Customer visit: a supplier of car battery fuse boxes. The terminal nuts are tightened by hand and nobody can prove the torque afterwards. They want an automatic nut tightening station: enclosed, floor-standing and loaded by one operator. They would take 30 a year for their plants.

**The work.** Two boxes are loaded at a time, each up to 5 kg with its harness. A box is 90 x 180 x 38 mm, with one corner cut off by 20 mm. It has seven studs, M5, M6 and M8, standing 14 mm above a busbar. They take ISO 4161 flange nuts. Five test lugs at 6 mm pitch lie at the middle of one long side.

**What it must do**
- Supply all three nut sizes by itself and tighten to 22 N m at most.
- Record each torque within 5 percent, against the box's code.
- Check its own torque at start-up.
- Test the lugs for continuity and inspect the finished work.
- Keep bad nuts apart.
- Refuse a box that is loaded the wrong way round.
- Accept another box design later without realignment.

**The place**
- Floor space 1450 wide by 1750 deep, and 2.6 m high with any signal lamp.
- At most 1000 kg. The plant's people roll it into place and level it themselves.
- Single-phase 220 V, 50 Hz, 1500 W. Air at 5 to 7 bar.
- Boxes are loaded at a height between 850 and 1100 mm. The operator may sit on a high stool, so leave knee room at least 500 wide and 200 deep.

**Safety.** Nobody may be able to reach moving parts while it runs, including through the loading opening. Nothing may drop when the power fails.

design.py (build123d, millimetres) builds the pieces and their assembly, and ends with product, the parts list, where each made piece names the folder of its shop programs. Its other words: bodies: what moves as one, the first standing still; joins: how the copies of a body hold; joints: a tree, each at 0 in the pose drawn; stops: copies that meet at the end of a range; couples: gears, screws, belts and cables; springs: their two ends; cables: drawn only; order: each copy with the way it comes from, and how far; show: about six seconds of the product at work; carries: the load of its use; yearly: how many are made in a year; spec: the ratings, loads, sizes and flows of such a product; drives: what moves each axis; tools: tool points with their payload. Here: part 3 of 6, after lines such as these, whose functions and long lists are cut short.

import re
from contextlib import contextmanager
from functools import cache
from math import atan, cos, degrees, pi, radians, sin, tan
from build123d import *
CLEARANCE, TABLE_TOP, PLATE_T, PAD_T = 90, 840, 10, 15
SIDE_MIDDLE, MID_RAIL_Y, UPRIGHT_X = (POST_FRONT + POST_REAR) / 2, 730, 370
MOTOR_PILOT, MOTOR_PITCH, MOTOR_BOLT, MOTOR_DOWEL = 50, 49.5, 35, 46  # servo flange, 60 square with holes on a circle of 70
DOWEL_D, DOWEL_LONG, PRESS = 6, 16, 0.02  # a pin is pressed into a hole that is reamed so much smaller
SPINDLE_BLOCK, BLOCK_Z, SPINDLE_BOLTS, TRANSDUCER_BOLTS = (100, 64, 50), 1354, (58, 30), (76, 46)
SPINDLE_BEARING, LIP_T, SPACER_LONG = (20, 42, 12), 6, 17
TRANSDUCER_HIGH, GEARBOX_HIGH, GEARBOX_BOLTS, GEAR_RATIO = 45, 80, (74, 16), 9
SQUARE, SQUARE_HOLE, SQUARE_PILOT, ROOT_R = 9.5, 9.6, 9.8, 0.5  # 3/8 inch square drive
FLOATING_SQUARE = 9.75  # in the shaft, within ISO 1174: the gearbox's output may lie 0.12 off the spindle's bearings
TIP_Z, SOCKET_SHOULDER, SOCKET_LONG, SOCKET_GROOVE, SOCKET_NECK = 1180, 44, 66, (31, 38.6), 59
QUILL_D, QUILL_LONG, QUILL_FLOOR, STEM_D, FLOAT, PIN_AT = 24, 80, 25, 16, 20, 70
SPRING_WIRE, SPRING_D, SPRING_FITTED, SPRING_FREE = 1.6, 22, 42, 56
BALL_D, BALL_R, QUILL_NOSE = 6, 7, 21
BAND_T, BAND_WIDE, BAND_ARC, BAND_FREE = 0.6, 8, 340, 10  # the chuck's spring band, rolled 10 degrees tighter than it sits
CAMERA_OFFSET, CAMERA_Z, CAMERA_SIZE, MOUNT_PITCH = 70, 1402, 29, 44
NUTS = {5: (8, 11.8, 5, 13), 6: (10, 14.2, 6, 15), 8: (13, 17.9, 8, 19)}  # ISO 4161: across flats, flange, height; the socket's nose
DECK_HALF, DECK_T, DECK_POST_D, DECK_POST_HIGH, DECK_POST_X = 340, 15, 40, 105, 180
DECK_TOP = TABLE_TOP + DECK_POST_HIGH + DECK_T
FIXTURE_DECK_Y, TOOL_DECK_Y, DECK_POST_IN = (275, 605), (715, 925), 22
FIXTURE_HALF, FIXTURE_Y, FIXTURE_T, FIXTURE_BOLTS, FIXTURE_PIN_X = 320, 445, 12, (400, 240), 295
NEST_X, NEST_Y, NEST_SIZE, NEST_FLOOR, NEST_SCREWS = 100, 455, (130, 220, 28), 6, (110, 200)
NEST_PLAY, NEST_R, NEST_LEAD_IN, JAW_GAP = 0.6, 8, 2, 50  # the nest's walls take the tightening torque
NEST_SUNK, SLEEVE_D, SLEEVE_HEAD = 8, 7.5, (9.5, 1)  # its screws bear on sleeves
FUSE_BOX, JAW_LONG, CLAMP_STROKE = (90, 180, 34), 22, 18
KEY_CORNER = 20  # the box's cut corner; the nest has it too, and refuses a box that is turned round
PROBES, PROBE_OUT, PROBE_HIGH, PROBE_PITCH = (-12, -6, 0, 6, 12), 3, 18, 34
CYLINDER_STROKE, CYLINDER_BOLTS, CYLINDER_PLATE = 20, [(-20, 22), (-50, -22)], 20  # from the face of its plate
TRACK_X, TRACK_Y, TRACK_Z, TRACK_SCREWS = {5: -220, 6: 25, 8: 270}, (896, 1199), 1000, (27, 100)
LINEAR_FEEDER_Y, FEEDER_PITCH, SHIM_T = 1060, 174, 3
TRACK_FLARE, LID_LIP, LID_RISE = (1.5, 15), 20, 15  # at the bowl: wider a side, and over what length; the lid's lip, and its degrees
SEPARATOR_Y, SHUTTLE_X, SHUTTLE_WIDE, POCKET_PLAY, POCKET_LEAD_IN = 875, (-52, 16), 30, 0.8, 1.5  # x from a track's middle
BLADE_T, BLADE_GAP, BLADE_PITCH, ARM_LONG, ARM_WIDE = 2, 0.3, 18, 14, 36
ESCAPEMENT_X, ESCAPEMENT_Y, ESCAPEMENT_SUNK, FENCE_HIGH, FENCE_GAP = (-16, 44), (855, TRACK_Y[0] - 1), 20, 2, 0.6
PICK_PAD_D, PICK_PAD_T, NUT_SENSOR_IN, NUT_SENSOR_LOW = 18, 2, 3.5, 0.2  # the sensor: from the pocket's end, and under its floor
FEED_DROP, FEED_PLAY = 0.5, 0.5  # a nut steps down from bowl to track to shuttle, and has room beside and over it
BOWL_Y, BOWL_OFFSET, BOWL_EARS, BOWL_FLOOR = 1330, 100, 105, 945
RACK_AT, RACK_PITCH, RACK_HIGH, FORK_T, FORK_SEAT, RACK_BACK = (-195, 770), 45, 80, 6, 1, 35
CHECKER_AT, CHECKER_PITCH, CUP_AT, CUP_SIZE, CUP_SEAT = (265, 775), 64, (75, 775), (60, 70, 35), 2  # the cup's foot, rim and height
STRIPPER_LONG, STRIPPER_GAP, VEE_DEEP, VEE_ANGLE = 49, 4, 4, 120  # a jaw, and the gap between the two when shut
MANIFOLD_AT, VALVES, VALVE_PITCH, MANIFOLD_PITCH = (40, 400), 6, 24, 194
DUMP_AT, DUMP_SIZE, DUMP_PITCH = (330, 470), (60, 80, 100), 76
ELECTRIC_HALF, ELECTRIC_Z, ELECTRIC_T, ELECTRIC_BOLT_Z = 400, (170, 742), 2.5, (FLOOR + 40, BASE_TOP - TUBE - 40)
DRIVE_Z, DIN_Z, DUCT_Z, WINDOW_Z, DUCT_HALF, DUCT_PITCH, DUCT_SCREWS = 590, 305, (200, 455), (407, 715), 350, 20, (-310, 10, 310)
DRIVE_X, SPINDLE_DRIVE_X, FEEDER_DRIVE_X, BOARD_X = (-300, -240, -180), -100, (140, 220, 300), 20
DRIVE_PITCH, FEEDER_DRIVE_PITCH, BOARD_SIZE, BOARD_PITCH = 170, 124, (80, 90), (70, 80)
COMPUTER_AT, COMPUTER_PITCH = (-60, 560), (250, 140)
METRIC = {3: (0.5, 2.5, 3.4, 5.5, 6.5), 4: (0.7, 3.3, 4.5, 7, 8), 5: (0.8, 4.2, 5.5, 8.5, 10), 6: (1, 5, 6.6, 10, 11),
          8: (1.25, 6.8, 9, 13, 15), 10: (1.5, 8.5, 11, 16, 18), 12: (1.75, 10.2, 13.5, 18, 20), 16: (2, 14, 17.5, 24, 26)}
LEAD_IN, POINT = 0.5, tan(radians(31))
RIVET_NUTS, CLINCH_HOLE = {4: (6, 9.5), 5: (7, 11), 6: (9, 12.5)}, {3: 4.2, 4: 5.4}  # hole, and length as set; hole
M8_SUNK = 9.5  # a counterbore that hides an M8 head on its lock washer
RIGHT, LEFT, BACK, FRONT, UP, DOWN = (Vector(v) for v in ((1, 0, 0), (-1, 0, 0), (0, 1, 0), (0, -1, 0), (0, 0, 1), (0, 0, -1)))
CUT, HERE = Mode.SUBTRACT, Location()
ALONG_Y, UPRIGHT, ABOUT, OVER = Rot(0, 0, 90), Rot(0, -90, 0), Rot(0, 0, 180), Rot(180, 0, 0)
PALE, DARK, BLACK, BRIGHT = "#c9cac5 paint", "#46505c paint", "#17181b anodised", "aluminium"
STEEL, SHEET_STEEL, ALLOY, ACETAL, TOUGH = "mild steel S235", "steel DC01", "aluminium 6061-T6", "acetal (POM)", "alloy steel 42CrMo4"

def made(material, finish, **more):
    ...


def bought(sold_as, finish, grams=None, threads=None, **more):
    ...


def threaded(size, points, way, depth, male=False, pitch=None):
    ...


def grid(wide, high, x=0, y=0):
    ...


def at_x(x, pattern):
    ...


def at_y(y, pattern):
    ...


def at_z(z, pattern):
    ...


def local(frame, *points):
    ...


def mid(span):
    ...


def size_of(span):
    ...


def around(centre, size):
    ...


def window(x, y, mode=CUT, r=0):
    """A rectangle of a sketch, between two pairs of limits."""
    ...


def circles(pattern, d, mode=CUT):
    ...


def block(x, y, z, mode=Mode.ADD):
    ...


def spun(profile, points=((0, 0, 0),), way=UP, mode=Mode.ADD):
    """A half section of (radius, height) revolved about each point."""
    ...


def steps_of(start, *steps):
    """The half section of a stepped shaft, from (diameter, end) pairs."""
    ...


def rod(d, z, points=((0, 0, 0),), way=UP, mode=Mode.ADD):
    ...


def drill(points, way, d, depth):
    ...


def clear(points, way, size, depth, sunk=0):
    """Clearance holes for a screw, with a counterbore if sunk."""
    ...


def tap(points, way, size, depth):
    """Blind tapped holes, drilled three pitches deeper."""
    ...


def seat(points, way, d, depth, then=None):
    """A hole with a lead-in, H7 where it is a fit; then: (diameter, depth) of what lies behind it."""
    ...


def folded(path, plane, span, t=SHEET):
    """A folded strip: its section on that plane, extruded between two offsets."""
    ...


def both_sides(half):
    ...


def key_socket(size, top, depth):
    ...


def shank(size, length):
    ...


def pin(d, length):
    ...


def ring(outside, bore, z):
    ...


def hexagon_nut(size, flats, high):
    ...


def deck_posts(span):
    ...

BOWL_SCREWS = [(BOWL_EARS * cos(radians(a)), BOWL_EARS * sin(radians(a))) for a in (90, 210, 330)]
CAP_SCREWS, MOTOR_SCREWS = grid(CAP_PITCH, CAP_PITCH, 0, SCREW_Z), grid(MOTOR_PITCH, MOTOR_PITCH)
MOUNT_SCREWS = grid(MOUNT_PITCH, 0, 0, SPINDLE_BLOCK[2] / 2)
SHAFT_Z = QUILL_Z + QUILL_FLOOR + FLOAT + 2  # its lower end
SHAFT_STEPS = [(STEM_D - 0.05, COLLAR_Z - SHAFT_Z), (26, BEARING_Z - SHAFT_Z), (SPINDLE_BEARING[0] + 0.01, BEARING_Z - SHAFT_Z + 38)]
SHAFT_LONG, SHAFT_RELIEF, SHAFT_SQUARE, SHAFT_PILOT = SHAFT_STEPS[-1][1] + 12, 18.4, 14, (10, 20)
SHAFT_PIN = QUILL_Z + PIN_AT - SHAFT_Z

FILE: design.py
@made(TOUGH, "steel", threads=threaded(20, [(0, 0, SHAFT_LONG)], UP, 9, True, 1))
def make_spindle_shaft():
    journal, (pilot, depth) = SHAFT_STEPS[-1][1], SHAFT_PILOT
    with BuildPart() as shaft:
        with BuildSketch(Plane.XZ):
            Polygon(*steps_of(0, *SHAFT_STEPS, (SHAFT_RELIEF, journal + 3), (20, SHAFT_LONG)), align=None)
        revolve(axis=Axis.Z)
        chamfer([e for e in shaft.edges().filter_by(GeomType.CIRCLE) if e.arc_center.Z in (0, SHAFT_LONG)], 0.8)
        spun([(0, 0), (pilot / 2, 0), (pilot / 2, -depth), (0, -depth - POINT * pilot / 2)], [(0, 0, SHAFT_LONG)], mode=CUT)
        block(around(0, FLOATING_SQUARE), around(0, FLOATING_SQUARE), (SHAFT_LONG - SHAFT_SQUARE, SHAFT_LONG), CUT)
        drill([(STEM_D / 2, 0, SHAFT_PIN)], RIGHT, DOWEL_D, STEM_D)
    return shaft.part


@bought("shaft lock nut KM4, M20 x 1", "blackened steel", 19, threaded(20, [(0, 0, 0)], DOWN, 6, pitch=1))
def make_spindle_nut():
    with BuildPart() as nut:
        spun([(10, 0), (13, 0), (16, 1.7), (16, 6), (10, 6)])
        with PolarLocations(16, 4):
            Box(4, 4, 14, mode=CUT)
    return nut.part


SLOT_WIDE, BALL_HOLE, BALL_LIP = DOWEL_D + 0.3, BALL_D + 0.2, (5.6, 5.6)  # the lip that keeps a ball in: its bore, and how far from the axis
BALL_Z, BAND_R, QUILL_MOUTH = SOCKET_NECK - SOCKET_SHOULDER, BALL_R + BALL_D / 2, 12.6
BAND_GROOVE = (2 * BAND_R - 0.4, BAND_WIDE + 0.4)  # diameter and width; the band rides on the balls


def mouth(d):
    """A lead-in at 45 degrees in the lower end."""
    spun([(0, 0), (d / 2, 0), (0, d / 2)], mode=CUT)


@made(TOUGH, "blackened steel")
def make_quill():
    """Slides on the shaft's stem; its lower end is the chuck, which holds a socket with about 40 N."""
    low, high = around(BALL_Z, BAND_GROOVE[1])
    with BuildPart() as quill:
        with BuildSketch(Plane.XZ):
            Polygon(*steps_of(0, (QUILL_NOSE, low), (BAND_GROOVE[0], high), (QUILL_D, QUILL_LONG)), align=None)
        revolve(axis=Axis.Z)
        seat([(0, 0, QUILL_LONG)], UP, STEM_D, QUILL_LONG - QUILL_FLOOR - 1, (STEM_D - 0.2, QUILL_LONG - QUILL_FLOOR))
        drill([(0, 0, 0)], DOWN, SQUARE_PILOT, QUILL_FLOOR)
        mouth(QUILL_MOUTH)
        with BuildSketch():
            RectangleRounded(SQUARE_HOLE, SQUARE_HOLE, ROOT_R)
        extrude(amount=QUILL_FLOOR, mode=CUT)
        with BuildSketch(Plane.YZ):
            with Locations((0, PIN_AT - FLOAT / 2)):
                SlotCenterToCenter(FLOAT, SLOT_WIDE, 90)
        extrude(amount=QUILL_D, both=True, mode=CUT)
        for way in (RIGHT, LEFT):
            spun(steps_of(QUILL_D, (BALL_HOLE, BALL_LIP[1]), (BALL_LIP[0], 0)), [(0, 0, BALL_Z)], way, CUT)
    return quill.part


@bought(f"coiled spring pin ISO 8748 {DOWEL_D} x {QUILL_D}, heavy duty", "blackened steel", 4)
def make_drive_pin():
    # 6.3 across when free; drawn solid, and as pressed in
    return pin(DOWEL_D, QUILL_D)


@made("spring steel", "steel")
def make_float_spring():
    return ring(SPRING_D, SPRING_D - 2 * SPRING_WIRE, (0, SPRING_FITTED))


@bought(f"BALL {BALL_D}", "steel")
def make_chuck_ball():
    with BuildPart() as ball:
        Sphere(BALL_D / 2)
    return ball.part


@made("spring steel", "blackened steel", flexible=True)
def make_chuck_band():
    with BuildPart() as band:
        with BuildSketch(Plane.XZ):
            window((BAND_R, BAND_R + BAND_T), around(0, BAND_WIDE), Mode.ADD)
        revolve(axis=Axis.Z, revolution_arc=BAND_ARC)
    return band.part


SOCKET_COLLAR, SOCKET_WAIST, SOCKET_SHANK, NECK_WIDE, HEX_DEPTH, STUD_ROOM, MAGNET_Z = 22, 14, 12.5, 4.4, 7, 17, 3
COLLAR_HIGH, SHANK_TIP = 9, (8.5, 2)  # the tip's cone finds the chuck and parts its balls


def socket_steps(size):
    low, high = SOCKET_GROOVE
    return [(NUTS[size][3], low - COLLAR_HIGH), (SOCKET_COLLAR, low), (SOCKET_WAIST, high), (SOCKET_COLLAR, SOCKET_SHOULDER),
            (SOCKET_SHANK, SOCKET_NECK - NECK_WIDE / 2), (2 * BALL_R - BALL_D, SOCKET_NECK + NECK_WIDE / 2), (SOCKET_SHANK, SOCKET_LONG)]


def socket_mouth(size):
    return round(1.2 * NUTS[size][0] + 0.2, 1)


def socket(size):
    flats, *_, nose = NUTS[size]
    pilot, depth, (tip, cone) = flats + 0.3, STUD_ROOM, SHANK_TIP
    with BuildPart() as part:
        with BuildSketch(Plane.XZ):
            Polygon(*steps_of(0, *socket_steps(size))[:-2], (SOCKET_SHANK / 2, SOCKET_LONG - cone), (tip / 2, SOCKET_LONG), (0, SOCKET_LONG), align=None)
        revolve(axis=Axis.Z)
        with BuildSketch(Plane.XY.offset(SOCKET_SHOULDER)):
            Circle(SOCKET_COLLAR)
            Rectangle(SQUARE, SQUARE, mode=CUT)
        extrude(amount=SOCKET_LONG, mode=CUT)
        fillet([e for e in part.edges() if abs(e.center().Z - SOCKET_SHOULDER) < 0.01 and e.length < SQUARE], ROOT_R)
        spun([(0, 0), (pilot / 2, 0), (pilot / 2, -depth), (0, -depth - POINT * pilot / 2)], way=DOWN, mode=CUT)  # room for the stud
        key_socket(flats + 0.2, HEX_DEPTH, HEX_DEPTH)
        mouth(socket_mouth(size))
        drill([(0, nose / 2, MAGNET_Z)], BACK, 3.1, nose)
    return part.part


@made(TOUGH, "blackened steel")
def make_socket_m5():
    return socket(5)


@made(TOUGH, "blackened steel")
def make_socket_m6():
    return socket(6)


@made(TOUGH, "blackened steel")
def make_socket_m8():
    return socket(8)


@bought("MAGNET 3x2", "chrome")
def make_nut_magnet():
    with BuildPart() as magnet:
        rod(3, (0, 2))
    return magnet.part


GEARBOX_HOLES = at_z(TRANSDUCER_HIGH, grid(*GEARBOX_BOLTS))


def eared_flange(z):
    rod(60, z)
    block(around(0, GEARBOX_BOLTS[0] + 14), around(0, GEARBOX_BOLTS[1] + 14), z)


@bought("strain gauge reaction torque transducer 30 N m, 10 V bridge", "stainless steel", 520, threaded(5, GEARBOX_HOLES, UP, 9))
def make_transducer():
    with BuildPart() as part:
        with BuildSketch():
            RectangleRounded(TRANSDUCER_BOLTS[0] + 14, TRANSDUCER_BOLTS[1] + 14, 6)
            circles(grid(*TRANSDUCER_BOLTS), METRIC[5][2])
        extrude(amount=8)
        spun(steps_of(-3, (SPINDLE_BEARING[1] - 0.03, 0), (44, TRANSDUCER_HIGH)))
        eared_flange((TRANSDUCER_HIGH - 9, TRANSDUCER_HIGH))
        rod(12, (0, 34), [(0, 0, 22)], RIGHT)  # plug
        spun(steps_of(-3, (36, TRANSDUCER_HIGH - 4), (40, TRANSDUCER_HIGH)), mode=CUT)
        drill(GEARBOX_HOLES, UP, 5, 9)
    return part.part


GEARBOX = "planetary gearbox 9:1, size 60, 44 N m, clamp coupling hub, 3/8 inch square output"
GEARBOX_MOTOR_HOLES = at_z(GEARBOX_HIGH, MOTOR_SCREWS)


@bought(GEARBOX, "#8d9194 paint", 780, threaded(5, GEARBOX_MOTOR_HOLES, UP, 12))
def make_gearbox_case():
    with BuildPart() as case:
        spun(steps_of(-3, (39.97, 0), (60, GEARBOX_HIGH)))
        eared_flange((0, 8))
        with BuildSketch(Plane.XY.offset(GEARBOX_HIGH)):
            RectangleRounded(60, 60, 4)
        extrude(amount=-22)
        spun(steps_of(-3, (17.06, 16), (46, 46), (30, GEARBOX_HIGH - 4), (MOTOR_PILOT, GEARBOX_HIGH)), mode=CUT)
        clear(at_z(8, grid(*GEARBOX_BOLTS)), UP, 5, 8)
        drill(GEARBOX_MOTOR_HOLES, UP, 5, 12)
    return case.part


@bought(GEARBOX, "steel", 330)
def make_planet_carrier():
    top = SHAFT_Z + SHAFT_LONG - BLOCK_Z - SPINDLE_BLOCK[2] - TRANSDUCER_HIGH  # of the spindle shaft
    with BuildPart() as carrier:
        spun(steps_of(top + 1, (17, 16.1), (44, 28)))
        with Locations((0, 0, 36)), PolarLocations(13, 3):  # the planets, without their teeth
            Cylinder(8.5, 16)
        block(around(0, SQUARE), around(0, SQUARE), (top - SHAFT_SQUARE + 1, top + 1))
    return carrier.part


@bought(GEARBOX, "steel", 70)
def make_sun_gear():
    with BuildPart() as sun:
        spun(steps_of(28.5, (8.6, 46.5), (26, 70)))
        drill([(0, 0, 70)], UP, 14, 21)
        block(around(0, 1), (0, 13), (56, 70), CUT)
        rod(3, (-13, 13), [(0, 10, 63)], RIGHT, CUT)
    return sun.part


MOUNT_T = CAMERA_OFFSET - SPINDLE_BLOCK[1] / 2 - CAMERA_SIZE / 2
CAMERA_SCREWS = grid(20, 0, 0, CAMERA_Z - BLOCK_Z + 20)


@made(ALLOY, BLACK)
def make_camera_mount():
    with BuildPart() as mount:
        block(around(0, MOUNT_PITCH + 16), (-MOUNT_T, 0), (MOUNT_SCREWS[0][1] - 8, CAMERA_SCREWS[0][1] + 10))
        clear(at_y(-MOUNT_T, MOUNT_SCREWS), FRONT, 4, MOUNT_T, 6.5)
        clear(at_y(0, CAMERA_SCREWS), BACK, 3, MOUNT_T, 7.5)
    return mount.part


CAMERA = "GigE camera 5 MP, PoE 4 W, with C-mount lens and a ring light that it feeds"
CAMERA_HOLES = at_y(CAMERA_SIZE / 2, grid(20, 0, 0, 20))


@bought(CAMERA, "black paint", 190, threaded(3, CAMERA_HOLES, BACK, 5.5))
def make_camera():
    with BuildPart() as camera:
        block(around(0, CAMERA_SIZE), around(0, CAMERA_SIZE), (0, 44))
        spun([(0, -48), (11, -48), (11, -52), (14, -52), (14, -6), (12.7, -6), (12.7, 0), (0, 0)])
        drill(CAMERA_HOLES, BACK, 3, 5.5)
    return camera.part


@bought(CAMERA, "white plastic", 80)
def make_ring_light():
    return ring(66, 28, (-56, -38))


# ======== Fixture
POST_THREAD, POST_TAPPED, POST_RELIEF = 18, 17, (9.4, 4)  # M12; the relief's diameter and width


@made(ALLOY, BRIGHT, threads=threaded(12, [(0, 0, -POST_THREAD)], DOWN, POST_THREAD - POST_RELIEF[1], True))
def make_deck_post():
    with BuildPart() as post:
        with BuildSketch(Plane.XZ):
            Polygon(*steps_of(-POST_THREAD, (12, -POST_RELIEF[1]), (POST_RELIEF[0], 0), (DECK_POST_D, DECK_POST_HIGH)), align=None)
        revolve(axis=Axis.Z)
        chamfer(post.edges().sort_by(Axis.Z)[0], 1.2)
        tap([(0, 0, DECK_POST_HIGH)], UP, 8, POST_TAPPED)
        drill([(0, DECK_POST_D / 2, 25)], BACK, 8.5, DECK_POST_D)  # for a tommy bar
    return post.part


def deck(span):
    with BuildSketch() as outline:
        window(around(0, 2 * DECK_HALF), span, Mode.ADD, 8)
    extrude(outline.sketch, -DECK_T)
    clear(at_z(0, deck_posts(span)), UP, 8, DECK_T, M8_SUNK)


FIXTURE_SCREWS, FIXTURE_PINS = grid(*FIXTURE_BOLTS, 0, FIXTURE_Y), grid(2 * FIXTURE_PIN_X, 0, 0, FIXTURE_Y + 100)
PIN_D, PIN_SHANK, PIN_LONG = 10, 6, DECK_T + 8
CLAMP_X = NEST_X + FUSE_BOX[0] / 2 + CLAMP_STROKE + JAW_LONG  # the face of the cylinder's plate


@made(ALLOY, BLACK)
def make_fixture_deck():
    with BuildPart() as part:
        deck(FIXTURE_DECK_Y)
        drill(at_z(0, FIXTURE_SCREWS), UP, 8, DECK_T)
        seat(at_z(0, FIXTURE_PINS), UP, PIN_SHANK, DECK_T)
    return part.part

@made(ALLOY, "#b9b08a anodised")
def make_fixture_plate():
    """Changed with its nests for another product."""
    with BuildPart() as plate:
        with BuildSketch():
            window(around(0, 2 * FIXTURE_HALF), around(FIXTURE_Y, FIXTURE_BOLTS[1] + 40), Mode.ADD, 8)
        extrude(amount=FIXTURE_T)
        clear(at_z(0, FIXTURE_SCREWS), DOWN, 8, FIXTURE_T)
        seat(at_z(0, FIXTURE_PINS), DOWN, PIN_D, FIXTURE_T)
        for s in (1, -1):
            drill(at_z(0, grid(*NEST_SCREWS, s * NEST_X, NEST_Y)), DOWN, 5, FIXTURE_T)
            drill([(s * (CLAMP_X - x), NEST_Y - s * y, 0) for x, y in CYLINDER_BOLTS], DOWN, 4, FIXTURE_T)
    return plate.part


PIN_THREAD = threaded(PIN_SHANK, [(0, 0, -PIN_LONG)], DOWN, 9, True)


def locating_pin():
    spun([*shank(PIN_SHANK, PIN_LONG), (PIN_D / 2 - 0.01, 0), (PIN_D / 2 - 0.01, 7), (PIN_D / 2 - 1.5, 10), (0, 10)])


@bought("round locating pin 10 g6, shank 6 with thread", "steel", 10, PIN_THREAD)
def make_fixture_pin():
    with BuildPart() as part:
        locating_pin()
    return part.part


@bought("diamond locating pin 10 g6, shank 6 with thread", "steel", 9, PIN_THREAD)
def make_diamond_pin():
    """Relieved toward the round pin, so that the plate goes on whatever their distance."""
    with BuildPart() as part:
        locating_pin()
        with BuildSketch():
            Circle(PIN_D)
            Polygon((0, 7), (-4.2, 0), (0, -7), (4.2, 0), align=None, mode=CUT)
        extrude(amount=10, mode=CUT)
    return part.part


@bought("ISO7040 M6", "zinc steel")
def make_pin_nut():
    with BuildPart() as nut:
        add(hexagon_nut(6, 10, 5.2))
        spun([(3, 5.2), (4.7, 5.2), (4.7, 6.3), (4, 7), (3, 7)])  # the collar of its nylon ring
    return nut.part


@bought("star knob 40 with M8 x 25 stud", "#d8401f plastic", 40, threaded(8, [(0, 0, 0)], UP, 25, True))
def make_fixture_knob():
    with BuildPart() as knob:
        spun([*shank(8, 25), (9, 0), (9, 20), (20, 26), (20, 38), (16, 42), (0, 42)])
        with Locations((0, 0, 32)), PolarLocations(23, 6):
            Cylinder(6.5, 24, mode=CUT)
    return knob.part


def keyed(x, y, cut):
    """The corners of a rectangle with its +x, -y corner cut, counterclockwise."""
    return [(x[0], y[0]), (x[1] - cut, y[0]), (x[1], y[0] + cut), (x[1], y[1]), (x[0], y[1])]


def rounded_outline(corners, r):
    with BuildSketch() as outline:
        Polygon(*corners, align=None)
        fillet(outline.vertices(), r)
    return outline.sketch


NEST_POCKET = keyed((-FUSE_BOX[0] / 2, FUSE_BOX[0] / 2 + NEST_PLAY), around(0, FUSE_BOX[1] + NEST_PLAY), KEY_CORNER)  # its -x wall is the datum


@made(ACETAL, "black plastic")
def make_nest():
    wide, long, high = NEST_SIZE
    with BuildPart() as nest:
        with BuildSketch():
            RectangleRounded(wide, long, 6)
        extrude(amount=high)
        extrude(Pos(0, 0, NEST_FLOOR) * rounded_outline(NEST_POCKET, NEST_R), high, mode=CUT)
        chamfer(nest.faces().sort_by(Axis.Z)[-1].inner_wires()[0].edges(), NEST_LEAD_IN)
        block((0, wide), around(0, JAW_GAP), (NEST_FLOOR, high), CUT)  # the jaw comes in here
        spun(steps_of(0, (METRIC[5][4], -NEST_SUNK), (SLEEVE_D, -high)), at_z(high, grid(*NEST_SCREWS)), UP, CUT)
    return nest.part


SLEEVE_LONG = NEST_SIZE[2] - NEST_SUNK


@bought(f"headed compression limiter sleeve for M5, knurled, {SLEEVE_D} x {SLEEVE_LONG}", "brass", 3.8, material="brass C360")
def make_nest_sleeve():
    """Carries a screw's preload down to the fixture plate, past the acetal, which would creep."""
    (head, thick), bore = SLEEVE_HEAD, METRIC[5][2] / 2
    with BuildPart() as sleeve:
        spun([(bore, -SLEEVE_LONG), (SLEEVE_D / 2 - LEAD_IN, -SLEEVE_LONG), (SLEEVE_D / 2, LEAD_IN - SLEEVE_LONG), (SLEEVE_D / 2, 0),
              (head / 2, 0), (head / 2, thick), (bore, thick)])
    return sleeve.part


CYLINDER_AXIS = 13
PLATE_SCREWS, PROBE_SCREWS = grid(CYLINDER_PLATE, 0, 0, CYLINDER_AXIS), grid(0, PROBE_PITCH, JAW_LONG / 2)


@made(ACETAL, "#e8e0c8 plastic")
def make_clamp_jaw():
    with BuildPart() as jaw:
        block((0, JAW_LONG), (-22, 22), (NEST_FLOOR + 1, NEST_SIZE[2]))
        clear(at_x(JAW_LONG, PLATE_SCREWS), RIGHT, 4, JAW_LONG, 9)
        tap(at_z(NEST_SIZE[2], PROBE_SCREWS), UP, 4, 10.5)
    return jaw.part


CYLINDER = "guided air cylinder, bore 12, stroke 20, with flow controls and reed switches"
CYLINDER_PORTS = [(-28, 0, 2 * CYLINDER_AXIS + 8), (-50, 0, 2 * CYLINDER_AXIS + 8)]


@bought(CYLINDER, BRIGHT, 170)
def make_cylinder_body():
    """It pushes along +x; its plate's face lies on x = 0 when drawn in."""
    with BuildPart() as body:
        block((-60, -10), (-29, 29), (0, 2 * CYLINDER_AXIS))
        rod(8, (-8, 0), CYLINDER_PORTS)
        spun(steps_of(-50, (12.06, -44 + CYLINDER_STROKE), (6.06, -10)), [(0, 0, CYLINDER_AXIS)], RIGHT, CUT)
        rod(6.06, (-58, -10), at_x(0, grid(26, 0, 0, CYLINDER_AXIS)), RIGHT, CUT)
        clear(at_z(2 * CYLINDER_AXIS, CYLINDER_BOLTS), UP, 4, 2 * CYLINDER_AXIS, 5)
    return body.part


@bought(CYLINDER, "steel", 80, threaded(4, at_x(0, PLATE_SCREWS), RIGHT, 8))
def make_cylinder_slide():
    with BuildPart() as slide:
        block((-8, 0), (-28, 28), (1, 2 * CYLINDER_AXIS - 1))
        spun(steps_of(-50, (12, -44), (6, -8)), [(0, 0, CYLINDER_AXIS)], RIGHT)
        rod(6, (-56, -8), at_x(0, grid(26, 0, 0, CYLINDER_AXIS)), RIGHT)
        drill(at_x(0, PLATE_SCREWS), RIGHT, 4, 8)
    return slide.part


@bought("block of five sprung test probes with plug, 24 V", "brass", 45)
def make_probe_block():
    """Rides on a jaw: one probe is the common, and four test the lugs."""
    # the probes are drawn pressed in by their working stroke of 2
    level = NEST_FLOOR + FUSE_BOX[2] + 1 - NEST_SIZE[2]
    with BuildPart() as probes:
        block((2, JAW_LONG - 2), (-22, 22), (0, PROBE_HIGH))
        rod(1.5, (JAW_LONG - 2, JAW_LONG + PROBE_OUT), [(0, y, level) for y in PROBES], RIGHT)
        clear(at_z(PROBE_HIGH, PROBE_SCREWS), UP, 4, PROBE_HIGH, 7)
    return probes.part


STUDS = [(8, 24, -62), (6, 24, 62), (5, -24, -36), (5, -24, -12), (5, -24, 12), (5, -24, 36), (6, -22, 64)]  # thread, place


@bought("car battery fuse box, the workpiece", "black plastic", 260, prop=True)
def make_fuse_box():
    wide, long, high = FUSE_BOX
    with BuildPart() as box:
        extrude(rounded_outline(keyed(around(0, wide), around(0, long), KEY_CORNER), 10), high + 4)
        extrude(Pos(0, 0, high) * rounded_outline(keyed(around(0, wide - 6), around(0, long - 6), KEY_CORNER - 2), 7), 4, mode=CUT)
        block((0, wide), (-16, 16), (high, high + 4), CUT)  # its terminals lie open here
    return box.part


@bought("car battery fuse box, the workpiece", "#d9d6c6 paint", 140, prop=True)
def make_busbar():
    with BuildPart() as bar:
        with BuildSketch():
            window((10, 38), (-74, 74), Mode.ADD, 6)
            for _, x, y in STUDS[2:]:
                window((x - 10, 14), around(y, 16), Mode.ADD)
            for y in PROBES:
                window((30, FUSE_BOX[0] / 2 - PROBE_OUT), around(y, 4), Mode.ADD)
        extrude(amount=2)
        for size, x, y in STUDS:
            rod(size, (2, 16), [(x, y, 0)])
    return bar.part


# ======== Socket rack, torque checker and nut feed
RACK_BOLTS = grid(2 * RACK_PITCH + 44, 0, 0, RACK_BACK)
RACK_POCKETS = [-RACK_PITCH, 0, RACK_PITCH]
RACK_TIP = RACK_HIGH + FORK_T - FORK_SEAT - SOCKET_GROOVE[1]  # of a parked socket
RACK_SENSOR_Z, RACK_LEAD_Y = RACK_TIP + SOCKET_GROOVE[0] - COLLAR_HIGH / 2, RACK_AT[1] + 72
FORK_SEAT_D = SOCKET_COLLAR + 1


ESCAPEMENT_SCREWS = grid(size_of(ESCAPEMENT_X) - 20, 0, mid(ESCAPEMENT_X), ESCAPEMENT_Y[0] + 8)
ESCAPEMENT_HIGH, GATE_Y = TRACK_Z - DECK_TOP, SEPARATOR_Y + SHUTTLE_WIDE / 2  # the shuttle's rear edge parts one nut from the next
BLADE_Z, BLADE_SCREWS = ESCAPEMENT_HIGH + BLADE_GAP, grid(0, BLADE_PITCH, ARM_LONG / 2)
STRIPPER_POST_X, STRIPPER_X = around(CUP_AT[0], 2 * STRIPPER_LONG + STRIPPER_GAP)
FIXED_JAW, MOVING_JAW = Pos(STRIPPER_POST_X, CUP_AT[1], 0), Pos(STRIPPER_X + CYLINDER_STROKE, CUP_AT[1], 0) * ABOUT


def separator_at(size):
    return TRACK_X[size] + SHUTTLE_X[0], SEPARATOR_Y


def pocket_end(size):
    """Where the front of a nut's flange comes to rest."""
    return GATE_Y - NUTS[size][1] - POCKET_PLAY / 4


def pick_at(size):
    return TRACK_X[size] + CYLINDER_STROKE, pocket_end(size) + NUTS[size][1] / 2


def nut_sensor_at(size):
    return TRACK_X[size], pocket_end(size) + NUT_SENSOR_IN


@made(ALLOY, BRIGHT)
def make_tool_deck():
    with BuildPart() as part:
        deck(TOOL_DECK_Y)
        drill([(RACK_AT[0] + x, RACK_AT[1] + y, 0) for x, y in RACK_BOLTS], UP, 8, DECK_T)
        drill(at_z(0, grid(CHECKER_PITCH, CHECKER_PITCH, *CHECKER_AT)), UP, 6, DECK_T)
        drill([(RACK_AT[0] + x, RACK_LEAD_Y, 0) for x in RACK_POCKETS], UP, 8.5, DECK_T)
        for size, x in TRACK_X.items():
            drill(local(Pos(separator_at(size)), *CYLINDER_BOLTS), UP, 4, DECK_T)
            drill(local(Pos(x, 0), *ESCAPEMENT_SCREWS), UP, 5, DECK_T)
            drill(at_z(0, [nut_sensor_at(size)]), UP, 13.5, DECK_T)
        drill(local(MOVING_JAW, *CYLINDER_BOLTS) + local(FIXED_JAW, *BLADE_SCREWS), UP, 4, DECK_T)
        drill(at_z(0, [CUP_AT]), UP, CUP_SIZE[0] + 2, CUP_SEAT)
    return part.part


SENSOR_PITCH = {5: 0.5, 8: 1}  # the fine threads of IEC 60947-5-2


@made(ALLOY, BRIGHT)
def make_rack_block():
    with BuildPart() as part:
        block(around(0, 2 * RACK_PITCH + 64), around(RACK_BACK, 24), (0, RACK_HIGH))
        clear(at_z(RACK_HIGH, RACK_BOLTS), UP, 8, RACK_HIGH)
        drill([(x, RACK_BACK + 12, RACK_SENSOR_Z) for x in RACK_POCKETS], BACK, 8, 24)
    return part.part


@made("steel C45", "blackened steel")
def make_rack_fork():
    """A socket's groove slides in from the front; the head lifts off it."""
    with BuildPart() as fork:
        with BuildSketch():
            window(around(0, 2 * RACK_PITCH + 64), (-18, RACK_BACK + 12), Mode.ADD, 3)
            for x in RACK_POCKETS:
                circles([(x, 0)], SOCKET_WAIST + 0.4)
                window(around(x, SOCKET_WAIST + 0.4), (-18, 0))
                Polygon((x - 11, -18), (x + 11, -18), (x, 0), align=None, mode=CUT)  # lead-in
        extrude(amount=FORK_T)
        drill([(x, 0, FORK_T) for x in RACK_POCKETS], UP, FORK_SEAT_D, FORK_SEAT)
        clear(at_z(FORK_T, RACK_BOLTS), UP, 8, FORK_T)
    return fork.part


SENSOR_LONG = RACK_BACK + 12 - SOCKET_COLLAR / 2 - 1  # set 1 from a socket's collar


@bought("flush inductive sensor M8 x 1 with lock nut, 24 V, 2 mm range", "chrome", 14, threaded(8, [(0, 0, 0)], UP, SENSOR_LONG, True, SENSOR_PITCH[8]))
def make_rack_sensor():
    with BuildPart() as sensor:
        rod(8, (-SENSOR_LONG, 0))
        rod(12, (0, 4))
    return sensor.part


CHECKER_HOLES = grid(CHECKER_PITCH, CHECKER_PITCH)


@bought("torque checker 0.5 to 49 N m with spring-washer joint simulator, amplifier and USB output", "#3b6ea5 paint", 1500)
def make_torque_checker():
    with BuildPart() as checker:
        with BuildSketch():
            RectangleRounded(CHECKER_PITCH + 18, CHECKER_PITCH + 18, 8)
            circles(CHECKER_HOLES, METRIC[6][2])
        extrude(amount=10)
        spun(steps_of(10, (68, 36), (28, 39), (24, 41), (28, 44), (24, 46), (28, 49)))
        with BuildSketch(Plane.XY.offset(49)):
            RegularPolygon(NUTS[8][0] / 2, 6, major_radius=False)
        extrude(amount=7)
    return checker.part


@bought("stainless cup {1} x {2} for rejected nuts".format(*CUP_SIZE), "stainless steel", 75)
def make_reject_cup():
    """It stands in a recess of the deck, and is lifted out to be emptied."""
    foot, rim, high = CUP_SIZE
    with BuildPart() as cup:
        spun([(0, 0), (foot / 2, 0), (rim / 2, high), (rim / 2 - 1, high), (foot / 2 - 1, 1), (0, 1)])
    return cup.part


@made("spring steel", "blackened steel")
def make_stripper_jaw():
    """Two grip a bad nut by the rim of its flange, under the socket's nose. The head lifts off it, they open, and it drops into the cup."""
    half = VEE_DEEP * tan(radians(VEE_ANGLE / 2))
    with BuildPart() as jaw:
        with BuildSketch():
            window((0, STRIPPER_LONG), around(0, SHUTTLE_WIDE), Mode.ADD, 2)
            Polygon((STRIPPER_LONG, -half), (STRIPPER_LONG, half), (STRIPPER_LONG - VEE_DEEP, 0), align=None, mode=CUT)
            circles(BLADE_SCREWS, METRIC[4][2])
        extrude(amount=BLADE_T)
    return jaw.part


@made(ALLOY, BRIGHT)
def make_stripper_post():
    with BuildPart() as post:
        block((0, ARM_LONG), around(0, ARM_WIDE), (0, BLADE_Z))
        clear(at_z(BLADE_Z, BLADE_SCREWS), UP, 4, BLADE_Z)
    return post.part


@made(ALLOY, BRIGHT)
def make_shuttle_arm():
    """Carries a shuttle or a stripper jaw on a cylinder's plate. It lies in that cylinder's frame."""
    with BuildPart() as arm:
        block((0, ARM_LONG), around(0, ARM_WIDE), (1, BLADE_Z))
        clear(at_x(ARM_LONG, PLATE_SCREWS), RIGHT, 4, ARM_LONG, 5)
        tap(at_z(BLADE_Z, BLADE_SCREWS), UP, 4, 10)
    return arm.part


def shuttle(size):
    """Slides one flange nut from the track's end onto the pick pad, and shuts the track as it goes. It lies in its cylinder's frame."""
    wide, x, end, gate = NUTS[size][1] + POCKET_PLAY, -SHUTTLE_X[0], pocket_end(size) - SEPARATOR_Y, SHUTTLE_WIDE / 2
    mouth = wide / 2 + POCKET_LEAD_IN
    with BuildPart() as part:
        with BuildSketch():
            window((0, size_of(SHUTTLE_X)), (-gate, gate), Mode.ADD, 2)
            circles([(x, end + wide / 2)], wide)
            window(around(x, wide), (end + wide / 2, gate))
            Polygon((x + mouth, gate), (x - mouth, gate), (x, gate - mouth), align=None, mode=CUT)  # it pushes the next nut back
            circles(BLADE_SCREWS, METRIC[4][2])
        extrude(amount=BLADE_T)
    return part.part


@made("spring steel", "blackened steel")
def make_shuttle_m5():
    return shuttle(5)


@made("spring steel", "blackened steel")
def make_shuttle_m6():
    return shuttle(6)


@made("spring steel", "blackened steel")
def make_shuttle_m8():
    return shuttle(8)


FENCE_Y, NUT_SENSOR_LONG, NUT_SENSOR_THREAD = GATE_Y + FENCE_GAP, ESCAPEMENT_HIGH - NUT_SENSOR_LOW, 14


def fence_gap(size):
    return NUTS[size][1] + FEED_PLAY + 1


def escapement(size):
    """The floor under a shuttle. Its fence closes the pocket at the pick place, and it takes the socket's thrust."""
    top, sensor = ESCAPEMENT_HIGH, (0, nut_sensor_at(size)[1])
    with BuildPart() as part:
        block(ESCAPEMENT_X, ESCAPEMENT_Y, (0, top))
        with BuildSketch(Plane.XY.offset(top)):
            window(ESCAPEMENT_X, (FENCE_Y, ESCAPEMENT_Y[1]), Mode.ADD)
            window(around(0, fence_gap(size)), ESCAPEMENT_Y)
        extrude(amount=FENCE_HIGH)
        drill(at_z(top, [PICK_PAD_AT]), UP, PICK_PAD_D + 0.2, PICK_PAD_T)
        clear(at_z(top, ESCAPEMENT_SCREWS), UP, 5, top, ESCAPEMENT_SUNK)
        drill(at_z(top, [sensor]), UP, 5, top)
        clear(at_z(0, [sensor]), DOWN, 5, top - NUT_SENSOR_THREAD)
    return part.part


PICK_PAD_AT = (CYLINDER_STROKE, GATE_Y - PICK_PAD_D / 2)


@made("steel C45", "blackened steel")
def make_escapement_m5():
    return escapement(5)


@made("steel C45", "blackened steel")
def make_escapement_m6():
    return escapement(6)


@made("steel C45", "blackened steel")
def make_escapement_m8():
    return escapement(8)


@bought(f"self-adhesive rubber disc {PICK_PAD_D} x {PICK_PAD_T}, oil-proof, 80 Shore A", "black rubber", 0.6, material="rubber NBR")
def make_pick_pad():
    """Holds the nut still, with a friction of 0.6 or more, while the turning socket finds its hexagon; 0.25 would do."""
    with BuildPart() as pad:
        rod(PICK_PAD_D, (0, PICK_PAD_T))
    return pad.part


@bought("flush inductive sensor M5 x 0.5 with lock nut, 24 V, 1.5 mm range", "chrome", 6, threaded(5, [(0, 0, 0)], UP, NUT_SENSOR_LONG, True, SENSOR_PITCH[5]))
def make_nut_sensor():
    """Sees a nut that lies wholly in the pocket, and one that comes back unpicked."""
    with BuildPart() as sensor:
        rod(5, (-NUT_SENSOR_LONG, 0))
        rod(8, (0, 3))
    return sensor.part


TRACK_FLOOR, TRACK_WIDE, TRACK_HOLES, LID_T = 10.5, TRACK_SCREWS[0] + 11, grid(*TRACK_SCREWS), 2


def track_groove(size):
    return NUTS[size][1] + FEED_PLAY, NUTS[size][2] + FEED_PLAY


def track_flare(size):
    """The corners of the groove's mouth at the bowl."""
    (out, long), half, rear = TRACK_FLARE, track_groove(size)[0] / 2, TRACK_Y[1] - LINEAR_FEEDER_Y
    return both_sides([(half, rear - long), (half + out, rear)])


def track(size):
    wide, deep = track_groove(size)
    with BuildPart() as part:
        with BuildSketch(Plane.XZ.offset(LINEAR_FEEDER_Y - TRACK_Y[0])):
            window(around(0, TRACK_WIDE), (0, TRACK_FLOOR + deep), Mode.ADD)
            window(around(0, wide), (TRACK_FLOOR, TRACK_FLOOR + deep))
        extrude(amount=-size_of(TRACK_Y))
        with BuildSketch(Plane.XY.offset(TRACK_FLOOR)):
            Polygon(*track_flare(size), align=None)
        extrude(amount=deep, mode=CUT)
        clear(at_z(TRACK_FLOOR + deep, TRACK_HOLES), UP, 4, TRACK_FLOOR + deep)
    return part.part


@made(SHEET_STEEL, "zinc steel")
def make_track_lid():
    """Keeps one flange from riding up on the next; a jam is seen and cleared through its slot. Its lip is bent up over the bowl's outlet."""
    front, rear = (y - LINEAR_FEEDER_Y for y in TRACK_Y)
    with BuildPart() as lid:
        folded([(front, 0), (rear - LID_LIP, 0), (rear, LID_LIP * tan(radians(LID_RISE)))], Plane.YZ, around(0, TRACK_WIDE), LID_T)
        with BuildSketch():
            window((-2, 2), (front + 10, rear - LID_LIP - 12), Mode.ADD, 1)
        extrude(amount=LID_T, mode=CUT)
        clear(at_z(LID_T, TRACK_HOLES), UP, 4, LID_T)
    return lid.part


@made("steel C45", "steel")
def make_track_m5():
    return track(5)


@made("steel C45", "steel")
def make_track_m6():
    return track(6)


@made("steel C45", "steel")
def make_track_m8():
    return track(8)


@bought(f"pack of shim washers 6.4 x 20 in steps of 0.1, made up to about {SHIM_T}", "stainless steel", 7)
def make_feeder_shim():
    """Sets the two steps of a feed."""
    return ring(20, 6.4, (0, SHIM_T))


FEEDER_BASE = TABLE_TOP + SHIM_T
FEEDER_HIGH = TRACK_Z + FEED_DROP - TRACK_FLOOR - FEEDER_BASE


@bought("linear vibratory feeder 220 V 15 W", "#5f6f7d paint", 3600, threaded(4, at_z(FEEDER_HIGH, TRACK_HOLES), UP, 10))
def make_linear_feeder():
    with BuildPart() as feeder:
        block((-25, 25), around(0, FEEDER_PITCH + 18), (0, 10))
        block((-25, 25), (-72, 72), (10, 70))
        block((-20, 20), (-30, 30), (70, 115))  # magnet
        with BuildSketch(Plane.YZ):  # leaf springs
            for y in (-66, 48):
                Polygon((y, 70), (y + 4, 70), (y + 18, FEEDER_HIGH - 12), (y + 14, FEEDER_HIGH - 12), align=None)
        extrude(amount=18, both=True)
        block((-20, 20), (-70, 70), (FEEDER_HIGH - 12, FEEDER_HIGH))
        clear(at_z(10, grid(0, FEEDER_PITCH)), UP, 6, 10)
        drill(at_z(FEEDER_HIGH, TRACK_HOLES), UP, 4, 10)
    return feeder.part


BOWL_DRIVE_HIGH = BOWL_FLOOR - FEEDER_BASE


@bought("vibratory bowl drive 190 on rubber mounts, 220 V 60 W", "#5f6f7d paint", 11000, threaded(8, [(0, 0, BOWL_DRIVE_HIGH)], UP, 18))
def make_bowl_drive():
    with BuildPart() as drive:
        with BuildSketch():
            Circle(92)
            with PolarLocations(BOWL_EARS - 10, 3, 90):
                SlotOverall(44, 24)
            circles(BOWL_SCREWS, METRIC[6][2])
        extrude(amount=8)
        rod(26, (8, 22), at_z(0, [(0.65 * x, 0.65 * y) for x, y in BOWL_SCREWS]))
        spun(steps_of(22, (184, BOWL_DRIVE_HIGH - 12), (150, BOWL_DRIVE_HIGH)))
        drill([(0, 0, BOWL_DRIVE_HIGH)], UP, 8, 18)
    return drive.part


def bowl(size):
    # its spiral ledge is drawn as steps
    level, rim = TRACK_Z + 2 * FEED_DROP - BOWL_FLOOR, BOWL_OFFSET + 11
    with BuildPart() as part:
        spun([(4.5, 0), (76, 0), (76, 16), (88, 16), (88, 34), (99, 34), (99, level - 2), (rim + 2, level - 2), (rim + 2, level + 22), (rim, level + 22),
              (rim, level), (86, level), (86, level - 2), (97, level - 2), (97, 36), (86, 36), (86, 18), (74, 18), (74, 3), (12, 10), (4.5, 10)])
        outlet = (TRACK_Y[1] + 1 - BOWL_Y, 0)
        block(around(BOWL_OFFSET, 24), outlet, (level - 2, level + 6))
        block(around(BOWL_OFFSET, NUTS[size][1] + 0.2), outlet, (level, level + 24), CUT)
    return part.part


@bought("stainless feeder bowl 220, tooled for M5 flange nuts", "stainless steel", 1900)
def make_bowl_m5():
    return bowl(5)


@bought("stainless feeder bowl 220, tooled for M6 flange nuts", "stainless steel", 1900)
def make_bowl_m6():
    return bowl(6)


@bought("stainless feeder bowl 220, tooled for M8 flange nuts", "stainless steel", 1900)
def make_bowl_m8():
    return bowl(8)


MANIFOLD_PORTS = [[((k - (VALVES - 1) / 2) * VALVE_PITCH, y, 62) for y in (-10, 10)] for k in range(VALVES)]


@bought("valve manifold, six 5/2 solenoid valves 24 V 1 W with spring return, 4 mm ports, silencers", "#23262b plastic", 1050)
def make_valve_manifold():
    with BuildPart() as manifold:
        block(around(0, MANIFOLD_PITCH + 16), (-35, 35), (0, 10))
        block(around(0, (VALVES + 1) * VALVE_PITCH), (-35, 35), (10, 28))
        with Locations((0, 0, 42)), GridLocations(VALVE_PITCH, 0, VALVES, 1):
            Box(18, 90, 28)
        rod(8, (-6, 0), [p for pair in MANIFOLD_PORTS for p in pair])
        clear(at_z(10, grid(MANIFOLD_PITCH, 0)), UP, 5, 10)
    return manifold.part


@bought("two-channel solenoid safety dump valve 24 V 3 W, 8 mm ports, with soft start and silencer", "#8d9194 paint", 900)
def make_dump_valve():
    """Without current it shuts off the supply and vents the manifold."""
    wide, long, high = DUMP_SIZE
    with BuildPart() as valve:
        block(around(0, DUMP_PITCH + 14), around(0, 30), (0, 3))
        block(around(0, wide), around(0, long), (0, 0.6 * high))
        for y in around(0, long / 2):  # coils
            block(around(0, 30), around(y, 26), (0.6 * high, high))
        rod(22, (-wide / 2 - 40, -wide / 2), [(0, 25, 40)], RIGHT)  # silencer
        clear(at_z(3, grid(DUMP_PITCH, 0)), UP, 4, 3)
    return valve.part


# ======== Electrics; a unit's back lies on z = 0, and y is up
BOARD_HOLES = grid(*BOARD_PITCH)
DIN_SCREWS = [(x, DIN_Z) for x in (-320, -110, 110, 320)]
DRIVE_SCREWS = [p for x in (*DRIVE_X, SPINDLE_DRIVE_X) for p in grid(0, DRIVE_PITCH, x, DRIVE_Z)]
DRIVE_SCREWS += [p for x in FEEDER_DRIVE_X for p in grid(0, FEEDER_DRIVE_PITCH, x, DRIVE_Z)]
PLATE_NUTS = DIN_SCREWS + DRIVE_SCREWS + [(x, z) for x in DUCT_SCREWS for z in DUCT_Z]
EARTH_AT, WINDOW_SIZE = (310, 372), (670, 32)


@made("galvanised steel DX51D", "zinc steel")
def make_electrical_plate():
    with BuildPart() as plate:
        with BuildSketch():
            window(around(0, 2 * ELECTRIC_HALF), ELECTRIC_Z, Mode.ADD, 4)
            for z in WINDOW_Z:  # cable ways
                window(around(0, WINDOW_SIZE[0]), around(z, WINDOW_SIZE[1]), r=12)
            circles([EARTH_AT], METRIC[6][2])
            circles(grid(2 * UPRIGHT_X, size_of(ELECTRIC_BOLT_Z), 0, mid(ELECTRIC_BOLT_Z)), METRIC[6][2])
            circles(PLATE_NUTS, CLINCH_HOLE[4])
            circles([(BOARD_X + x, DRIVE_Z + y) for x, y in BOARD_HOLES], CLINCH_HOLE[3])
        extrude(amount=-ELECTRIC_T)
    return plate.part


@bought(f"rubber edge grommet strip for plate of {ELECTRIC_T}, cut to length", "black rubber", 16, material="rubber EPDM")
def make_edge_guard():
    """Lines a cable way in a plate whose top is z = 0."""
    wide, high = WINDOW_SIZE
    with BuildPart() as guard:
        with BuildSketch(Plane.XY.offset(1)):
            RectangleRounded(wide + 4, high + 4, 14)
            RectangleRounded(wide - 2, high - 2, 11, mode=CUT)
        extrude(amount=-ELECTRIC_T - 2)
        with BuildSketch():
            Rectangle(wide + 8, high + 8)
            RectangleRounded(wide, high, 12, mode=CUT)
        extrude(amount=-ELECTRIC_T, mode=CUT)
    return guard.part


@bought("top-hat rail EN 60715, 35 x 7.5, 770 long", "zinc steel", 260)
def make_din_rail():
    with BuildPart() as part:
        with BuildSketch(Plane.YZ):
            Polygon(*both_sides([(13.5, 0), (13.5, 6.5), (17.5, 6.5), (17.5, 7.5), (12.5, 7.5), (12.5, 1)]), align=None)
        extrude(amount=385, both=True)
        clear([(x, 0, 1) for x, _ in DIN_SCREWS], UP, 4, 1)
    return part.part


@bought("slotted wire duct 40 x 60, 700 long", "#8f9497 plastic", 300)
def make_wire_duct():
    with BuildPart() as duct:
        block(around(0, 2 * DUCT_HALF), (-20, 20), (0, 60))
        block(around(0, 2 * DUCT_HALF), (-18, 18), (2, 60), CUT)
        with Locations((0, 0, 35)), GridLocations(DUCT_PITCH, 0, 35, 1):
            Box(10, 40, 50, mode=CUT)
        clear([(x, 0, 2) for x in DUCT_SCREWS], UP, 4, 2)
    return duct.part


DIN_HIGH = 90


def din_unit(wide, deep, nose=12):
    """Its foot clips round the lips of a 35 mm rail."""
    with BuildPart() as unit:
        block(around(0, wide), around(0, DIN_HIGH), (3, deep))
        block(around(0, wide), around(0, 45), (deep, deep + nose))
        block(around(0, wide), (-16.9, 16.9), (3, 6.5), CUT)
        block(around(0, wide), (-17.5, 17.5), (6.5, 7.5), CUT)
    return unit.part


@bought("residual current breaker with overcurrent trip, 2-pole 230 V 16 A 30 mA", "#e3e3df plastic", 230)
def make_breaker():
    return din_unit(36, 58)


@bought("miniature circuit breakers, 2 x 230 V 6 A", "#e3e3df plastic", 240)
def make_branch_breaker():
    return din_unit(35, 58)


@bought("miniature circuit breakers, 5 x 230 V 6 A, curve C, on a busbar", "#e3e3df plastic", 600)
def make_drive_breaker():
    return din_unit(88, 58)


@bought("mains EMC filter 250 V 16 A", "zinc steel", 450)
def make_mains_filter():
    return din_unit(56, 70, 4)


@bought("safety contactor 230 V 18 A, coil 24 V", "#3a3d42 plastic", 380)
def make_contactor():
    return din_unit(45, 76, 16)


@bought("power supply 230 V to 24 V 10 A 240 W", BRIGHT, 900)
def make_power_supply():
    return din_unit(54, 112, 2)


@bought("two-channel safety relay 24 V, with two instant contacts and two delayed by 0.1 s", "#e0c020 plastic", 190)
def make_safety_relay():
    return din_unit(22.5, 98, 16)


@bought("PLC with EtherCAT motion, 32 inputs and 24 outputs, 24 V", "#3a3d42 plastic", 650)
def make_controller():
    return din_unit(150, 74)


@bought("PLC extension, 32 inputs, 24 V", "#3a3d42 plastic", 150)
def make_input_module():
    return din_unit(30, 74)


@bought("terminal strip, 16 ways, 250 V 24 A, with fuse terminals of 2 A for the 24 V branches", "#8f9497 plastic", 220)
def make_terminal_strip():
    return din_unit(100, 52, 4)


@bought("earth terminal blocks, 10 ways", "#7fae3a plastic", 160)
def make_earth_bar():
    return din_unit(56, 52, 4)


def drive_unit(wide, pitch, deep):
    high = pitch - 20
    with BuildPart() as unit:
        block(around(0, wide), around(0, high), (0, deep))
        block(around(0, wide), around(0, pitch + 14), (0, 4))
        with Locations((wide / 2, 0, deep / 2)), GridLocations(0, 12, 1, int(high // 12) - 1):  # cooling fins
            Box(16, 7, deep - 16, mode=CUT)
        block((-14, -2), (4, high / 2 - 8), (deep, deep + 12))  # plugs
        block((-14, -4), (8 - high / 2, -10), (deep, deep + 8))
        clear(at_z(4, grid(0, pitch)), UP, 4, 4)
    return unit.part


@bought("servo drive 220 V 400 W, 2.8 A, 8.5 A peak, own control supply, quick stop, braking resistor, STO, brake output", "#d7d3c8 plastic", 900)
def make_servo_drive():
    return drive_unit(45, DRIVE_PITCH, 140)


@bought("tightening controller 220 V 400 W, 8.5 A peak, own control supply, quick stop, STO, transducer input", "#3a3d42 plastic", 1800)
def make_spindle_drive():
    return drive_unit(75, DRIVE_PITCH, 160)


@bought("two-channel feeder controller 220 V 1.5 A, with run inputs", "#d7d3c8 plastic", 600)
def make_feeder_drive():
    return drive_unit(58, FEEDER_DRIVE_PITCH, 100)


BOARD_T, BOARD_LIFT = 1.6, 8 - ELECTRIC_T


@made("FR4", "green")
def make_probe_board():
    """Couples the fixture's continuity probes to the PLC."""
    with BuildPart() as board:
        with BuildSketch():
            Rectangle(*BOARD_SIZE)
            circles(BOARD_HOLES, 3.2)
        extrude(amount=BOARD_T)
    return board.part


@bought("earth ring terminal M6 with toothed washer", "brass", 2)
def make_earth_lug():
    return ring(14, 6.4, (0, 2))


@bought("ISO4032 M6", "zinc steel")
def make_earth_nut():
    return hexagon_nut(6, 10, 5.2)


COMPUTER_HIGH = 85


@bought("fanless industrial computer 230 V 90 W, with PoE port", "#23262b paint", 3800)
def make_computer():
    wide, deep = COMPUTER_PITCH
    with BuildPart() as computer:
        block(around(0, wide + 20), around(0, deep + 30), (0, 3))
        block(around(0, wide - 24), around(0, deep + 60), (0, COMPUTER_HIGH))
        with Locations((0, 0, COMPUTER_HIGH)), GridLocations(14, 0, 15, 1):
            Box(8, deep + 60, 20, mode=CUT)
        clear(at_z(3, grid(wide, deep)), UP, 4, 3)
    return computer.part


# ======== Assembly, in the order in which the station is built
# Screws and lock nuts on the gantry, the spindle, the feeders, the stripper and the latch cams are set with medium threadlocker.
AT, BODIES, JOINS, ORDER = {}, {"frame": []}, [], []
JOINTS, STOPS, COUPLES, DRIVES = [], [], [], []
now = {"body": "frame", "frame": HERE, "steps": ORDER}


@contextmanager
def on(body=None, frame=None):
    """What follows belongs to that body, and is placed in that frame."""
    before = dict(now)
    now.update(body=body or now["body"], frame=now["frame"] if frame is None else frame)
    yield
    now.update(body=before["body"], frame=before["frame"])


def world(point):
    return list((now["frame"] * Pos(point)).position)


def heading(way):
    return [round(v, 6) for v in Vector(world(way)) - now["frame"].position]


def step(names, way, travel=60):
    """travel: how far it comes, or that and a move before it."""
    far, *before = travel if isinstance(travel, tuple) else [travel]
    how = {"path": [[far * v for v in heading(way)], *map(list, before)]} if before else {"from": heading(way), "travel": far}
    now["steps"].append({"put": list(names), **how})


@contextmanager
def aside(name, way, travel=60):
    """Built on the bench, then put in as one."""
    outer, now["steps"] = now["steps"], []
    yield
    outer.append({"group": name, "steps": now["steps"]})
    now["steps"] = outer
    step(["@" + name], way, travel)


def place(name, at=HERE, body=None, **joins):
    """One more copy of a piece, and what it is joined to."""
    AT.setdefault(name, []).append(now["frame"] * at)
    copy = f"{name}-{len(AT[name])}"
    BODIES.setdefault(body or now["body"], []).append(copy)
    for kind, others in joins.items():
        JOINS.extend([copy, other, kind] for other in ([others] if isinstance(others, str) else others))
    return copy


def put(name, at, way, travel=60, body=None, **joins):
    copy = place(name, at, body, **joins)
    step([copy], way, travel)
    return copy


def facing(point, way):
    return Plane(point, z_dir=way).location


def put_all(name, points, way, travel=30, **joins):
    names = [place(name, facing(p, way), **joins) for p in points]
    step(names, way, travel)
    return names
